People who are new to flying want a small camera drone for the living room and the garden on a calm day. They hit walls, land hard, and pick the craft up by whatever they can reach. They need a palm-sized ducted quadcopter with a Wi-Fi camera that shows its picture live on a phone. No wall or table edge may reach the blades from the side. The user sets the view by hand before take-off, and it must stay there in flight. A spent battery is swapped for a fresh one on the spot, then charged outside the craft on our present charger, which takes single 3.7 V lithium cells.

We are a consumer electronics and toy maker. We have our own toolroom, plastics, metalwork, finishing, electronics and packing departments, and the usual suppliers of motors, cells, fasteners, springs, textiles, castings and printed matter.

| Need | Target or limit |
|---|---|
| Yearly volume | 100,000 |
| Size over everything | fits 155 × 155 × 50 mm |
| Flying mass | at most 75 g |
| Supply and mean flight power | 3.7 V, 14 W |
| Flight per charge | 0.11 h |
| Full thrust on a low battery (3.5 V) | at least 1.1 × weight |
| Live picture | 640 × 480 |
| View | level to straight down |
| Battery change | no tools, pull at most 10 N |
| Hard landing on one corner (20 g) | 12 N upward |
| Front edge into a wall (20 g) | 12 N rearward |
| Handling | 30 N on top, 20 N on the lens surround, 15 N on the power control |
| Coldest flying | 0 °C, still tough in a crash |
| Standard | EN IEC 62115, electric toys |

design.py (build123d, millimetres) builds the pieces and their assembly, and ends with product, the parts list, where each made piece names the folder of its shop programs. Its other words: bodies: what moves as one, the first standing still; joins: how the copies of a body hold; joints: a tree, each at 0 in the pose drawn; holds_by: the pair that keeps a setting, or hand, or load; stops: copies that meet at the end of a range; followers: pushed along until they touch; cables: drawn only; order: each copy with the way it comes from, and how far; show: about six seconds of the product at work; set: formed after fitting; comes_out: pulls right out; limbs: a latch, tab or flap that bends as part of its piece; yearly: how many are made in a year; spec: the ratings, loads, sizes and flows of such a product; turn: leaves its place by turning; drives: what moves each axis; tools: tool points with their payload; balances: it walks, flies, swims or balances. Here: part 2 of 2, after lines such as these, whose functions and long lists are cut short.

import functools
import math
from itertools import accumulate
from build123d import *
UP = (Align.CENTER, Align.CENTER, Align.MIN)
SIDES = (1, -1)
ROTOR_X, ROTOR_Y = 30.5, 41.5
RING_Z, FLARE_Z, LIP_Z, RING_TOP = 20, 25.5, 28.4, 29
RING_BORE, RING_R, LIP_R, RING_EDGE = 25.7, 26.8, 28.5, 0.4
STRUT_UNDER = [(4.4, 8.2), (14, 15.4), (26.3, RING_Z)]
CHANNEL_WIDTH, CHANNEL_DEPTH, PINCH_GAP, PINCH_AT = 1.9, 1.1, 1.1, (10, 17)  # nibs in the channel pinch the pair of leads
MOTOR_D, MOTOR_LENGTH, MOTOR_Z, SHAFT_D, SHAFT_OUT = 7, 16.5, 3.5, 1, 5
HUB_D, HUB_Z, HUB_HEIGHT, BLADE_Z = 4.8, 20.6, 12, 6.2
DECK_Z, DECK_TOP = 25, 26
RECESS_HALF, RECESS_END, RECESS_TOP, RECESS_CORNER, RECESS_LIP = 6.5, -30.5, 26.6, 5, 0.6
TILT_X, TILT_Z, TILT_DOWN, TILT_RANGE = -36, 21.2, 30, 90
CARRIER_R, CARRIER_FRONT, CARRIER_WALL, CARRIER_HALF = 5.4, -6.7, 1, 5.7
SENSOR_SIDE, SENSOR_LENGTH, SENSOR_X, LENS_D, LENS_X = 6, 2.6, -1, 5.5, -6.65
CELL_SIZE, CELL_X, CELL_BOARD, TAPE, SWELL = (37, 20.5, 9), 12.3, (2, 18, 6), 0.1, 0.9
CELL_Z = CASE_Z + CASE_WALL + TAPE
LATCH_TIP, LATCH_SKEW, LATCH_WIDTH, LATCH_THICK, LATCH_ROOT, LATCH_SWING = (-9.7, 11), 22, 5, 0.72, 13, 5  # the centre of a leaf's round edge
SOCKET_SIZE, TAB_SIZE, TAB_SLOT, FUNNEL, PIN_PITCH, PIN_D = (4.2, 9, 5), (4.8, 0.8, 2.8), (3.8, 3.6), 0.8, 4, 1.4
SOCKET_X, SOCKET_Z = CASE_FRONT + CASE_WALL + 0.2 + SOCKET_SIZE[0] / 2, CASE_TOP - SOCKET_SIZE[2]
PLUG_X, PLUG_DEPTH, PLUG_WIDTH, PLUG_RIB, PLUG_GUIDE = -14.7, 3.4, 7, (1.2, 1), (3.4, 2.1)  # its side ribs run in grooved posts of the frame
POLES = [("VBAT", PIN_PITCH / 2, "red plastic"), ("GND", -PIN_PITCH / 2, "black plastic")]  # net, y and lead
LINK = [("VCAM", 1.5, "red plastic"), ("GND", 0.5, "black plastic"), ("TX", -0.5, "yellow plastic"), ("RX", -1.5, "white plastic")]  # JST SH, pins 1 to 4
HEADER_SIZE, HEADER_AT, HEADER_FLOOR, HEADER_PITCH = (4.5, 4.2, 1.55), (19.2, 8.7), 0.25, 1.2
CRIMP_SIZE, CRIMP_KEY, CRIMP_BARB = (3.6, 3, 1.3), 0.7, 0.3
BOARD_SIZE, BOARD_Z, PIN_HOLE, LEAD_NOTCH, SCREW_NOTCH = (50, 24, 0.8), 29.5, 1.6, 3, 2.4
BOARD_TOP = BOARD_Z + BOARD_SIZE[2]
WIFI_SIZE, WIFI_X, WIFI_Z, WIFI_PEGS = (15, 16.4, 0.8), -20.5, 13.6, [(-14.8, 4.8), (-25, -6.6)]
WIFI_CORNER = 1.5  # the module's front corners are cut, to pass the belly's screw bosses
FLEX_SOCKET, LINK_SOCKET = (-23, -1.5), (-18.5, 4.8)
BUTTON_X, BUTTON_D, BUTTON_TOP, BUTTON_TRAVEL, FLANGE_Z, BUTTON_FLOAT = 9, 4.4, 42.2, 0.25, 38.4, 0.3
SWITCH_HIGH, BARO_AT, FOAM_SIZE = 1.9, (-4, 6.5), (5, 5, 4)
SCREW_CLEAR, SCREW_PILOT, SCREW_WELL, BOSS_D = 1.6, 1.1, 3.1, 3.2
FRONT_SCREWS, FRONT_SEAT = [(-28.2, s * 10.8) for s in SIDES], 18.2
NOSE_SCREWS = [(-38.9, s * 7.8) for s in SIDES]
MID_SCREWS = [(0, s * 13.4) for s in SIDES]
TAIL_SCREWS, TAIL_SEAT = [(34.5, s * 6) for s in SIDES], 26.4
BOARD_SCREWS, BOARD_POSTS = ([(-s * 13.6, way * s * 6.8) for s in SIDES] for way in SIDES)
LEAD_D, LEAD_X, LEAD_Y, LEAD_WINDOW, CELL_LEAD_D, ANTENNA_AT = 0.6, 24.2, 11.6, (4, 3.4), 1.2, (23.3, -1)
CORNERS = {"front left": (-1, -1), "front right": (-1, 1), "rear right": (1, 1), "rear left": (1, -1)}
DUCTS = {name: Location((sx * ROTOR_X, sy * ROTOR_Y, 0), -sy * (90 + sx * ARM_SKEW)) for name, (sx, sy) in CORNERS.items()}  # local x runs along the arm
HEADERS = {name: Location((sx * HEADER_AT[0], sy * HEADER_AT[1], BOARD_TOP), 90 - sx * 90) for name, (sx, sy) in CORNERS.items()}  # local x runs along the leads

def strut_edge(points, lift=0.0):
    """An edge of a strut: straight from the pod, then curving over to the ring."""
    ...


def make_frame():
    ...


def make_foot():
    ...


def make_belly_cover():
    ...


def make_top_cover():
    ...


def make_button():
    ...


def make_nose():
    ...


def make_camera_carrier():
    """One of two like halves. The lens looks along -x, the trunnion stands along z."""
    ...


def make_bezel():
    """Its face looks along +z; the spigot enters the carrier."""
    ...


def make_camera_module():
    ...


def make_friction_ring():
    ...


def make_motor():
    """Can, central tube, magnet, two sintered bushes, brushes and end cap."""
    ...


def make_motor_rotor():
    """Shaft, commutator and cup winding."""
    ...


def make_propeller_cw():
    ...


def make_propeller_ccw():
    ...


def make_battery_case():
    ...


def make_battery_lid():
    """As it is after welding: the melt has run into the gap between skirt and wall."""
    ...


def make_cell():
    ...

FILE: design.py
def make_battery_socket():
    """A funnel leads into each slot."""
    face, (deep, high), thick = -SOCKET_SIZE[0] / 2, TAB_SLOT, TAB_SIZE[1]
    with BuildPart() as socket:
        Box(*SOCKET_SIZE, align=UP)
        for _, y, _ in POLES:
            sections = [(0, thick + 2 * FUNNEL, high + FUNNEL), (FUNNEL, thick, high), (deep, thick, high)]
            add(Solid.make_loft([Wire.make_rect(w, h, Plane((face + x, y, SOCKET_SIZE[2] / 2), x_dir=(0, 1, 0), z_dir=(1, 0, 0))) for x, w, h in sections], ruled=True), mode=Mode.SUBTRACT)
    return socket.part


def make_battery_plug():
    """It hangs under the flight board, whose underside is z = 0, and points two bevelled tabs at the battery."""
    drop, hanging = BOARD_Z - SOCKET_Z, (Align.CENTER, Align.CENTER, Align.MAX)
    with BuildPart() as plug:
        Box(PLUG_DEPTH, PLUG_WIDTH, drop, align=hanging)
        Box(PLUG_RIB[0], PLUG_WIDTH + 2 * PLUG_RIB[1], drop, align=hanging)
        chamfer(plug.faces().sort_by(Axis.Z)[0].edges(), 0.4)
        with Locations(((PLUG_DEPTH + TAB_SIZE[0]) / 2, 0, SOCKET_SIZE[2] / 2 - drop)), GridLocations(0, PIN_PITCH, 1, 2):
            Box(*TAB_SIZE)
        chamfer(plug.edges().group_by(Axis.X)[-1], 0.3)
        with GridLocations(0, PIN_PITCH, 1, 2):
            Cylinder(PIN_D / 2, 2, align=UP)
    return plug.part


# ---------------------------------------------------------------- electronics

def make_flight_board():
    with BuildPart() as board:
        with BuildSketch():
            Rectangle(*BOARD_SIZE[:2])
            # Notches for the motor leads, and round the heads of the belly's screws
            with GridLocations(*BOARD_SIZE[:2], 2, 2):
                Circle(LEAD_NOTCH, mode=Mode.SUBTRACT)
            with Locations(*MID_SCREWS):
                Circle(SCREW_NOTCH, mode=Mode.SUBTRACT)
            with Locations(*BOARD_SCREWS):
                Circle(SCREW_CLEAR / 2, mode=Mode.SUBTRACT)
            with Locations((PLUG_X, 0)), GridLocations(0, PIN_PITCH, 1, 2):
                Circle(PIN_HOLE / 2, mode=Mode.SUBTRACT)
        extrude(amount=BOARD_SIZE[2])
    return board.part


def crimp_housing(more=0.0):
    """A motor plug's housing, or more outside it: one corner is cut off as a key, and a barb stands on each side."""
    length, width, high = CRIMP_SIZE
    x, y = length / 2 + more, width / 2 + more
    with BuildPart() as housing:
        with BuildSketch(Plane.XY.offset(HEADER_FLOOR)):
            Polygon((-x, -y), (x, -y), (x, y), (CRIMP_KEY - x, y), (-x, y - CRIMP_KEY), align=None)
        extrude(amount=high + more)
        with BuildSketch(Plane.YZ.offset(-0.6 - more)):
            with Locations((0, HEADER_FLOOR + 0.5)):
                SlotOverall(width + 2 * (CRIMP_BARB + more), 2 * (CRIMP_BARB + more))
        extrude(amount=1.2 + 2 * more)
    return housing.part


def make_motor_plug():
    return crimp_housing()


def make_motor_socket():
    with BuildPart() as socket:
        Box(*HEADER_SIZE, align=UP)
        add(crimp_housing(0.02), mode=Mode.SUBTRACT)
        with Locations((HEADER_SIZE[0] / 2, 0, HEADER_FLOOR)):
            Box(2, HEADER_PITCH + LEAD_D + 0.3, HEADER_SIZE[2], align=UP, mode=Mode.SUBTRACT)
    return socket.part


def make_wifi_board():
    with BuildPart() as board:
        with Locations((WIFI_X, 0)):
            Box(*WIFI_SIZE, align=UP)
        chamfer(board.edges().filter_by(Axis.Z).group_by(Axis.X)[0], WIFI_CORNER)
        with Locations((WIFI_X - 1.5, 0)):
            Box(10.5, 10, 1.7, align=(Align.CENTER, Align.CENTER, Align.MAX))
        with Locations(*WIFI_PEGS):
            Cylinder(0.75, 4, mode=Mode.SUBTRACT)
        with Locations((*FLEX_SOCKET, WIFI_SIZE[2])):
            Box(3.4, 7, 1.1, align=UP)
        with Locations((*LINK_SOCKET, WIFI_SIZE[2])):
            Box(4.2, 6, 2.9, align=UP)
        with Locations((WIFI_X + 3.5, -3.5, WIFI_SIZE[2])):
            Box(6, 6, 0.9, align=UP)
    return board.part


def make_switch():
    with BuildPart() as switch:
        Box(4.2, 2.8, 1.4, align=UP)
        with Locations((0, 0, 0.65)):
            Cylinder(0.95, 1, align=UP, mode=Mode.SUBTRACT)
    return switch.part


def make_switch_plunger():
    with BuildPart() as plunger:
        with Locations((0, 0, 0.65 + BUTTON_TRAVEL)):
            Cylinder(0.9, SWITCH_HIGH - 0.65 - BUTTON_TRAVEL, align=UP)
    return plunger.part


def make_barometer_foam():
    with BuildPart() as foam:
        with BuildSketch():
            RectangleRounded(*FOAM_SIZE[:2], 1)
        extrude(amount=FOAM_SIZE[2])
    return foam.part


def screw(length):
    with BuildPart() as tapping:
        with BuildSketch(Plane.XZ):
            Polygon((0, -length), (0.15, -length), (0.7, 1.1 - length), (0.7, 0), (1.35, 0), (1.35, 0.65), (0.95, 1.15), (0, 1.15), align=None)
        revolve(axis=Axis.Z)
        with Locations((0, 0, 1.15)), PolarLocations(0, 2, 0, 180):
            Box(1.5, 0.35, 1.4, mode=Mode.SUBTRACT)
    return tapping.part


def make_screw():
    return screw(5)


def make_long_screw():
    return screw(12)


if __name__ == "__main__":
    motor, rotor, foot, carrier, ring = make_motor(), make_motor_rotor(), make_foot(), make_camera_carrier(), make_friction_ring()
    cw, ccw, short, long = make_propeller_cw(), make_propeller_ccw(), make_screw(), make_long_screw()
    motor_socket, motor_plug = make_motor_socket(), make_motor_plug()
    pods, tilt = list(DUCTS.values()), Pos(TILT_X, 0, TILT_Z) * Rot(Y=-TILT_DOWN)
    assembly = Compound(children=[
        Pos() * make_frame(),  # Frame-1
        Pos() * make_belly_cover(),  # Belly cover-1
        Pos() * make_top_cover(),  # Top cover-1
        Pos() * make_nose(),  # Nose-1
        *[pod * foot for pod in pods],  # Foot
        *[pod * Pos(Z=MOTOR_Z) * motor for pod in pods],  # Motor
        *[pod * Pos(Z=MOTOR_Z) * rotor for pod in pods],  # Motor rotor
        *[pod * Pos(Z=HUB_Z) * cw for pod in pods[0::2]],  # Propeller CW
        *[pod * Pos(Z=HUB_Z) * ccw for pod in pods[1::2]],  # Propeller CCW
        *[tilt * Rot(X=s * 90) * carrier for s in SIDES],  # Camera carrier
        tilt * make_camera_module(),  # Camera module-1
        tilt * Pos(X=CARRIER_FRONT) * Rot(Y=-90) * make_bezel(),  # Bezel-1
        *[tilt * Rot(X=s * 90) * Pos(Z=(CARRIER_HALF + RECESS_HALF) / 2) * ring for s in SIDES],  # Friction ring
        Pos() * make_battery_case(),  # Battery case-1
        Pos() * make_battery_lid(),  # Battery lid-1
        Pos(CELL_X, 0, CELL_Z) * make_cell(),  # Cell-1
        Pos(SOCKET_X, 0, SOCKET_Z) * make_battery_socket(),  # Battery socket-1
        Pos(PLUG_X, 0, BOARD_Z) * make_battery_plug(),  # Battery plug-1
        Pos(Z=BOARD_Z) * make_flight_board(),  # Flight board-1
        *[place * motor_socket for place in HEADERS.values()],  # Motor socket
        *[place * motor_plug for place in HEADERS.values()],  # Motor plug
        Pos(Z=WIFI_Z) * make_wifi_board(),  # Wi-Fi board-1
        Pos(BUTTON_X, 0, BOARD_TOP) * make_switch(),  # Switch-1
        Pos(BUTTON_X, 0, BOARD_TOP) * make_switch_plunger(),  # Switch plunger-1
        Pos(BUTTON_X, 0, FLANGE_Z) * make_button(),  # Button-1
        Pos(*BARO_AT, BOARD_TOP) * make_barometer_foam(),  # Barometer foam-1
        *[Pos(*at, DECK_TOP) * short for at in NOSE_SCREWS + MID_SCREWS],  # Screw
        *[Pos(*at, BOARD_TOP) * short for at in BOARD_SCREWS],  # Screw
        *[Pos(*at, TAIL_SEAT) * Rot(X=180) * short for at in TAIL_SCREWS],  # Screw
        *[Pos(*at, FRONT_SEAT) * Rot(X=180) * long for at in FRONT_SCREWS],  # Long screw
    ])


def on_camera(x):
    """A point on the lens's axis, x behind the tilt axis."""
    return Vector(TILT_X, 0, TILT_Z) + Vector(x, 0, 0).rotate(Axis.Y, -TILT_DOWN)


def motor_lead(name, k):
    """Lead k of a motor, 0 being plus: out of its end cap, up the pod's slot, along the arm's channel, through the deck and in an arch to its plug."""
    (sx, sy), plane, header, side = CORNERS[name], Plane(DUCTS[name]), Plane(HEADERS[name]), k - 0.5
    straight, arc = strut_edge(STRUT_UNDER, CHANNEL_DEPTH / 2)
    in_pod = [((2, MOTOR_Z), (4, -3)), ((3.2, 3.1), (1, 0)), ((4.58, 3.67), (1, 1)), ((5.15, 5.05), (0, 1)), ((5.15, 7.8), (0, 1))]
    in_arm = [(tuple(edge @ t)[:2], tuple(edge % t)[:2]) for edge, t in ((straight, 0.25), (arc, 0), (arc, 0.5), (arc, 1))] + [((27.6, RING_Z + 0.6), (1, 0.1))]
    way = [(plane.from_local_coords((r, -side * LEAD_D, z)), plane.x_dir * u + Vector(0, 0, w)) for (r, z), (u, w) in in_pod + in_arm]
    out, y = -sx * sy * side, LEAD_Y + 0.4 + 0.3 * sx  # the rear leads pass outside the pack
    way += [((sx * (LEAD_X + 1.7 + out * 0.7), sy * y, DECK_Z - 2), (-sx * 0.25, -sy * 0.05, 1)), ((sx * (LEAD_X + 1.1 + out * 0.7), sy * (y - 0.1), DECK_TOP), (0, -sy * 0.1, 1))]
    way += [((sx * (LEAD_X + 1.4 + out * 0.6), sy * (LEAD_Y - 0.9 - out * 0.9), BOARD_Z - 0.4), (0, -sy * 0.45, 1)), ((sx * (LEAD_X - 1), sy * (HEADER_AT[1] + 0.3 - out * HEADER_PITCH), BOARD_TOP + 1.3), (-sx, -sy * 0.3, 0))]
    way += [(header.from_local_coords((CRIMP_SIZE[0] / 2, side * HEADER_PITCH, HEADER_FLOOR + CRIMP_SIZE[2] / 2)), -header.x_dir)]
    return [["frame", list(at), list(along)] for at, along in way]


def cell_lead(y):
    """A lead from the cell's protection board, in a quarter turn up to the socket."""
    front, bend = CELL_X - CELL_SIZE[0] / 2, 3 * CELL_LEAD_D + 0.1
    turns = [math.radians(angle) for angle in (0, 45, 90)]
    return [["battery", [front - bend * math.sin(a), y, SOCKET_Z - bend * math.cos(a)], [-math.cos(a), 0, math.sin(a)]] for a in turns]


def camera_flex():
    """Out of the carrier's back, in a slack loop through the deck's window, and down to the Wi-Fi board."""
    back, y = list(on_camera(1) - on_camera(0)), FLEX_SOCKET[1]
    loop = [((-30, y / 4, 26.3), (0.1, -0.1, 1)), ((-28.4, y / 2, 27.8), (1, -0.2, 0)), ((-26.8, y, 26.2), (0, -0.1, -1)), ((-27.3, y, 17.5), (-0.1, 0, -1)), ((FLEX_SOCKET[0] - 1.7, y, WIFI_Z + 1.4), (1, 0, 0))]
    return [["camera", list(on_camera(x)), back] for x in (SENSOR_X + SENSOR_LENGTH / 2, CARRIER_R + 0.3)] + [["frame", list(at), list(along)] for at, along in loop]


def link_wire(k):
    """The wire of the link that leaves the flight board's socket at y = k, in a loop that lets its plug be drawn, and down through the deck to the Wi-Fi board."""
    y, z = 2.6 + k * (LEAD_D + 0.1), BOARD_Z + 2.3
    way = [((-BOARD_SIZE[0] / 2, k, z), (-1, 0, 0)), ((-29.8, y - 1.2, z), (-1, 0.45, 0)), ((-32.2, y, z - 2.6), (0.1, 0.2, -1)), ((-28.8, y + 0.3, DECK_Z - 1), (0.7, 0, -1))]
    way += [((-25.5, y + 1, 18.5), (0.6, 0.2, -1)), ((LINK_SOCKET[0] - 2.1, LINK_SOCKET[1] + k, WIFI_Z + 2.3), (1, 0, 0))]
    return [["frame", list(at), list(along)] for at, along in way]


def latch_limb(name, side):
    """A latch bends outward about its root, square to its face."""
    (x, y), along = LATCH_TIP, Vector(1, 0, 0).rotate(Axis.Z, LATCH_SKEW)
    near, far = Vector(x - 0.8, y - 0.8), Vector(x + 0.75, y + 0.75) + along * LATCH_WIDTH
    (y0, y1), middle = sorted((side * near.Y, side * far.Y)), (near + far) / 2
    return {"name": name, "of": "Belly cover-1", "box": [[near.X, y0, LATCH_ROOT + 2.5], [far.X, y1, DECK_Z]], "at": [middle.X, side * middle.Y, LATCH_ROOT], "axis": [-side * along.X, -along.Y, 0], "range": [0, LATCH_SWING]}


ABOVE, BELOW, FOUR = [0, 0, 1], [0, 0, -1], (1, 2, 3, 4)
PROPELLERS = dict(zip(CORNERS, ("Propeller CW-1", "Propeller CCW-1", "Propeller CW-2", "Propeller CCW-2")))
BLACK = "#1b1b1d plastic"
MOTOR = "coreless DC motor 716, 3.7 V 1.6 A, 50000 rpm"
SWITCH = "SMD tact switch 4.2 x 2.8, 3 N, 12 V 50 mA"
TORQUE_PER_AMP, RATED_TORQUE, PEAK_TORQUE, CAMERA_AMPS = 0.0007, 0.001, 0.003, 0.3
LATCHES = {"right latch": 1, "left latch": -1}
product = {
    "name": "Beetle ducted Wi-Fi camera quadcopter",
    "yearly": 100000,
    "pieces": {
        "Frame": {"folder": "frame", "material": "PP", "finish": BLACK},  # an impact copolymer of PP, which stays tough in a crash at 0 C
        "Belly cover": {"folder": "belly_cover", "material": "ABS", "finish": BLACK},
        "Top cover": {"folder": "top_cover", "material": "ABS", "finish": "#1673a8 plastic"},
        "Nose": {"folder": "nose", "material": "ABS", "finish": BLACK},
        "Foot": {"folder": "foot", "material": "TPE", "finish": "black rubber"},
        "Propeller CW": {"folder": "propeller_cw", "material": "PA6", "finish": BLACK},
        "Propeller CCW": {"folder": "propeller_ccw", "material": "PA6", "finish": BLACK},
        "Camera carrier": {"folder": "camera_carrier", "material": "ABS", "finish": BLACK},
        "Bezel": {"folder": "bezel", "material": "ABS", "finish": "#c4c6c8 paint"},
        "Battery case": {"folder": "battery_case", "material": "ABS", "finish": BLACK},
        "Battery lid": {"folder": "battery_lid", "material": "ABS", "finish": BLACK, "set": True},
        "Button": {"folder": "button", "material": "PC", "finish": "clear"},
        "Flight board": {"folder": "flight_board", "material": "FR4", "finish": "green plastic"},
        "Barometer foam": {"folder": "barometer_foam", "material": "foam", "finish": "dark grey foam"},
        "Motor": {"bought": MOTOR, "material": "steel", "finish": "nickel", "grams": 2.4},  # two are bought for each sense of rotation
        "Motor rotor": {"bought": MOTOR, "material": "steel", "finish": "copper", "grams": 0.5},
        "Camera module": {"bought": "VGA camera module 640 x 480 with lens and flex, 3.3 V", "material": "plastic", "finish": "#2c3038 plastic", "grams": 0.5},
        "Wi-Fi board": {"bought": "2.4 GHz Wi-Fi H.264 video module, 3.7 V 0.3 A", "material": "FR4", "finish": "green plastic", "grams": 2},
        "Cell": {"bought": "lithium polymer cell 902035, 3.7 V 500 mAh 25C (50C burst), with protection board and thermistor", "material": "aluminium", "finish": "aluminium", "grams": 13},
        "Battery socket": {"bought": "two-pole blade battery socket, 4 mm pitch, 20 A, drag at most 2.5 N per contact", "material": "PA6", "finish": "white plastic", "grams": 0.3},
        "Battery plug": {"bought": "two-pole blade battery header, 4 mm pitch, 20 A", "material": "PA6", "finish": "white plastic", "grams": 0.6},
        "Motor socket": {"bought": "two-pole keyed wire-to-board header, 1.2 mm pitch, 2.5 A (5 A for 1 s)", "material": "PA6", "finish": "black plastic", "grams": 0.03},
        "Motor plug": {"bought": "two-pole keyed crimp plug, 1.2 mm pitch, 2.5 A (5 A for 1 s)", "material": "PA6", "finish": "white plastic", "grams": 0.03},  # it comes crimped on the motor's leads
        "Switch": {"bought": SWITCH, "material": "steel", "finish": "steel", "grams": 0.04},
        "Switch plunger": {"bought": SWITCH, "material": "plastic", "finish": "black plastic", "grams": 0.01},
        "Friction ring": {"bought": "ORING 2.5x1"},
        "Screw": {"bought": "TAPPING 1.4x5"},
        "Long screw": {"bought": "TAPPING 1.4x12"},
    },
    "bodies": {
        "frame": ["Frame-1"],
        **{f"{name} rotor": [f"Motor rotor-{k}", PROPELLERS[name]] for k, name in enumerate(CORNERS, 1)},
        "camera": ["Camera carrier-1", "Camera carrier-2", "Camera module-1", "Bezel-1", "Friction ring-1", "Friction ring-2"],
        "battery": ["Battery case-1", "Battery lid-1", "Cell-1", "Battery socket-1"],
        "button": ["Button-1"],
        "plunger": ["Switch plunger-1"],
    },
    "joins": [
        *[[f"Foot-{k}", "Frame-1", "snap"] for k in FOUR],
        *[[f"Motor-{k}", "Frame-1", "press"] for k in FOUR],
        *[[PROPELLERS[name], f"Motor rotor-{k}", "press"] for k, name in enumerate(CORNERS, 1)],
        ["Camera carrier-1", "Camera carrier-2", "glue"],
        *[["Bezel-1", f"Camera carrier-{k}", "glue"] for k in (1, 2)],
        ["Wi-Fi board-1", "Belly cover-1", "glue"],  # a dab of silicone on each post, which peels off for repair
        ["Barometer foam-1", "Flight board-1", "glue"],  # stuck round its rim only, so that the sensor's port stays open
        ["Battery plug-1", "Flight board-1", "solder"],
        ["Switch-1", "Flight board-1", "solder"],
        *[[f"Motor socket-{k}", "Flight board-1", "solder"] for k in FOUR],
        *[[f"Motor plug-{k}", f"Motor socket-{k}", "snap"] for k in FOUR],
        ["Cell-1", "Battery case-1", "glue"],  # double-sided tape
        ["Battery lid-1", "Battery case-1", "weld"],  # ultrasonic, on the lid's energy director
    ],
    "joints": [
        *[{"name": name, "type": "hinge", "on": "frame", "moves": f"{name} rotor", "at": [sx * ROTOR_X, sy * ROTOR_Y, MOTOR_Z + MOTOR_LENGTH], "axis": [0, 0, -sx * sy]} for name, (sx, sy) in CORNERS.items()],
        {"name": "tilt", "type": "hinge", "on": "frame", "moves": "camera", "at": [TILT_X, 0, TILT_Z], "axis": [0, -1, 0], "range": [-TILT_DOWN, TILT_RANGE - TILT_DOWN], "holds_by": ["Friction ring-1", "Nose-1"]},
        # Nobody presses the latches: the barbs' flanks bend them aside at a pull of about 4.5 N
        {"name": "battery", "type": "slide", "on": "frame", "moves": "battery", "at": [CELL_X, 0, SOCKET_Z], "axis": [1, 0, 0], "range": [0, 55], "comes_out": True, "holds_by": ["Battery lid-1", "Belly cover-1"]},
        {"name": "power", "type": "slide", "on": "frame", "moves": "button", "at": [BUTTON_X, 0, FLANGE_Z], "axis": [0, 0, -1], "range": [-BUTTON_FLOAT, BUTTON_TRAVEL], "holds_by": "hand"},
        {"name": "contact", "type": "slide", "on": "frame", "moves": "plunger", "at": [BUTTON_X, 0, BOARD_Z + SWITCH_HIGH], "axis": [0, 0, -1], "range": [0, BUTTON_TRAVEL], "holds_by": ["Switch plunger-1", "Switch-1"]},
    ],
    "followers": [
        {"joint": "contact", "between": ["Switch plunger-1", "Button-1"], "toward": -1},
        *[{"joint": name, "between": [name, "Battery lid-1"], "toward": -1} for name in LATCHES],
    ],
    "limbs": [latch_limb(name, side) for name, side in LATCHES.items()],
    "stops": [
        {"joint": "tilt", "at": -TILT_DOWN, "between": ["Camera carrier-1", "Nose-1"]},
        {"joint": "tilt", "at": TILT_RANGE - TILT_DOWN, "between": ["Camera carrier-1", "Nose-1"]},
        {"joint": "battery", "at": 0, "between": ["Battery case-1", "Belly cover-1"]},
        {"joint": "power", "at": -BUTTON_FLOAT, "between": ["Button-1", "Top cover-1"]},
        {"joint": "power", "at": BUTTON_TRAVEL, "between": ["Button-1", "Switch plunger-1"]},
        {"joint": "contact", "at": BUTTON_TRAVEL, "between": ["Switch plunger-1", "Switch-1"]},
    ],
    # Direct drive, 0.7 mN m per ampere, 0.66 ohm. Hover: 27,000 rpm, 0.75 mN m, 1.1 A, 16 g of thrust.
    # Full throttle on a pack of 60 milliohm: 33,000 rpm, 1.1 mN m, 1.6 A, 24 g at 3.9 V, and 20 g at 3.5 V
    "drives": [{"joint": name, "by": [f"Motor-{k}", f"Motor rotor-{k}"], "rated": RATED_TORQUE, "peak": PEAK_TORQUE, "speed": 33000 * 6, "brake": False} for k, name in enumerate(CORNERS, 1)],
    "tools": [{"on": "Camera module-1", "at": list(on_camera(LENS_X)), "payload_kg": 0}],
    "balances": True,
    # VBAT, 3.0 to 4.2 V from the cell (12.5 A, 25 A in bursts) through its protection board, socket and plug J1 (20 A): 3.7 A in hover, 6.9 A at full throttle, 17.5 A at peak.
    #   Motors 1 to 4: 1.6 A each and 4.3 A at peak, from VBAT and the low-side MOSFETs Q1 to Q4 (5 A, 20 A pulsed) with their flyback diodes, by keyed plugs at J4 to J7.
    #   The controller reads each motor's current on its shunt, R14 to R17, holds it to the peak by the pulse width, and stops a blocked rotor within 0.2 s.
    # VCAM, 0.3 A from VBAT through the switch Q5: the Wi-Fi board, with its serial link, by four wires from J2. It feeds the camera by the flex.
    # +3V0, 50 mA from the regulator U5 behind the polarity guard Q6: controller U1, radio U2 with its antenna, inertial sensor U3, barometer U4, two lamps.
    # The button SW1, held for a second, wakes or stops the controller, and so cuts all four gates; the controller sleeps on the cell until the pack is pulled. There are no brakes or encoders.
    "cables": [
        *[{"d": LEAD_D, "finish": colour, "through": motor_lead(name, k)} for name, (sx, sy) in CORNERS.items() for k, colour in enumerate(("red plastic", "blue plastic") if sx == sy else ("white plastic", "black plastic"))],
        *[{"d": CELL_LEAD_D, "finish": colour, "through": cell_lead(y)} for _, y, colour in POLES],
        *[{"d": LEAD_D, "finish": colour, "through": link_wire(y)} for _, y, colour in LINK],
        {"d": 0.3, "finish": "orange plastic", "through": camera_flex()},  # a flat flex, 3 wide
        # Wire antennas of the radio and the Wi-Fi board, each with a free end
        {"d": LEAD_D, "finish": "black plastic", "through": [["frame", [*ANTENNA_AT, BOARD_TOP], [0, 0, 1]], ["frame", [ANTENNA_AT[0] - 4.5, -5, 34], [-1, -0.2, 0]], ["frame", [ANTENNA_AT[0] - 27, -6, 34], [-1, 0, 0]]]},
        {"d": LEAD_D, "finish": "grey plastic", "through": [["frame", [-23, -7.4, WIFI_Z + WIFI_SIZE[2]], [0, 0, 1]], ["frame", [-21.5, -8, 20], [0.3, 0.1, 1]], ["frame", [-20, -4, 23.5], [0, 1, 0]], ["frame", [-20, 11, 23.5], [0, 1, 0]]]},
    ],
    "order": [
        {"put": ["Frame-1"]},
        {"put": [f"Foot-{k}" for k in FOUR], "from": BELOW, "travel": 8},
        *[{"put": [f"Motor-{k}", f"Motor rotor-{k}"], "from": ABOVE, "travel": 30} for k in FOUR],
        {"group": "board", "steps": [
            {"put": ["Flight board-1"]},
            {"put": ["Switch-1", "Switch plunger-1"], "from": ABOVE, "travel": 8},
            {"put": [f"Motor socket-{k}" for k in FOUR], "from": ABOVE, "travel": 8},
            {"put": ["Battery plug-1"], "from": BELOW, "travel": 8},
            {"put": ["Barometer foam-1"], "from": ABOVE, "travel": 8}]},
        {"put": ["@board"], "from": ABOVE, "travel": 20},
        {"put": ["Screw-5", "Screw-6"], "from": ABOVE, "travel": 12},
        {"put": [f"Motor plug-{k}" for k in FOUR], "from": ABOVE, "travel": 5},
        {"group": "camera", "steps": [
            {"put": ["Camera carrier-1"]},
            {"put": ["Camera module-1"], "from": [0, 1, 0], "travel": 10},
            {"put": ["Camera carrier-2"], "from": [0, 1, 0], "travel": 10},
            {"put": ["Bezel-1"], "from": list(on_camera(0) - on_camera(1)), "travel": 6},
            {"put": ["Friction ring-1"], "from": [0, -1, 0], "travel": 5},
            {"put": ["Friction ring-2"], "from": [0, 1, 0], "travel": 5}]},
        # Nose and belly are pegged together in a nest, open above; there the camera's flex and the link are plugged into the Wi-Fi board
        {"group": "belly", "steps": [
            {"put": ["Nose-1"]},
            {"put": ["@camera"], "turn": {"at": [TILT_X, 0, TILT_Z], "axis": [0, -1, 0], "angle": TILT_RANGE - TILT_DOWN - 2}, "from": ABOVE, "travel": 25},
            {"put": ["Belly cover-1"], "from": ABOVE, "travel": 28},
            {"put": ["Wi-Fi board-1"], "from": ABOVE, "travel": 18}]},
        # The link's free plug comes up through the deck's window, and goes into the flight board from above
        {"put": ["@belly"], "from": BELOW, "travel": 35},
        {"put": [f"Screw-{k}" for k in FOUR], "from": ABOVE, "travel": 15},
        {"group": "top", "steps": [{"put": ["Top cover-1"]}, {"put": ["Button-1"], "from": BELOW, "travel": 20}]},
        {"put": ["@top"], "from": ABOVE, "travel": 20},
        {"put": ["Long screw-1", "Long screw-2", "Screw-7", "Screw-8"], "from": BELOW, "travel": 30},
        {"put": list(PROPELLERS.values()), "from": ABOVE, "travel": 15},
        {"group": "pack", "steps": [
            {"put": ["Battery case-1"]},
            {"put": ["Cell-1", "Battery socket-1"], "from": ABOVE, "travel": 15},
            {"put": ["Battery lid-1"], "from": ABOVE, "travel": 8}]},
        {"put": ["@pack"], "from": [1, 0, 0], "travel": 60},
    ],
    "show": [
        {"move": {"power": BUTTON_TRAVEL}, "seconds": 0.3},
        {"move": {"power": 0}, "light": True, "seconds": 0.3},
        {"move": {"tilt": -TILT_DOWN}, "seconds": 0.6},
        {"move": {name: 1080 for name in CORNERS}, "seconds": 1.5},
        {"move": {**{name: 3960 for name in CORNERS}, "tilt": TILT_RANGE - TILT_DOWN}, "seconds": 2, "steady": True},
        {"move": {**{name: 6120 for name in CORNERS}, "tilt": 0}, "seconds": 1.5, "steady": True},
    ],
    "spec": {"grams": 63, "size": [2 * (ROTOR_X + LIP_R), 140, 42.6], "volts": 3.7, "watts": 14, "run_hours": 0.11, "loads": [
        {"on": "Foot-1", "newtons": 12, "way": ABOVE},  # a landing at 20 g on one foot
        {"on": "Frame-1", "newtons": 12, "way": [1, 0, 0], "at": [-ROTOR_X - LIP_R, -ROTOR_Y, LIP_Z]},  # a ring against a wall at 20 g
        {"on": "Bezel-1", "newtons": 20, "way": list(on_camera(1) - on_camera(0))},
        {"on": "Button-1", "newtons": 15, "way": BELOW},
        {"on": "Top cover-1", "newtons": 30, "way": BELOW}]},
}
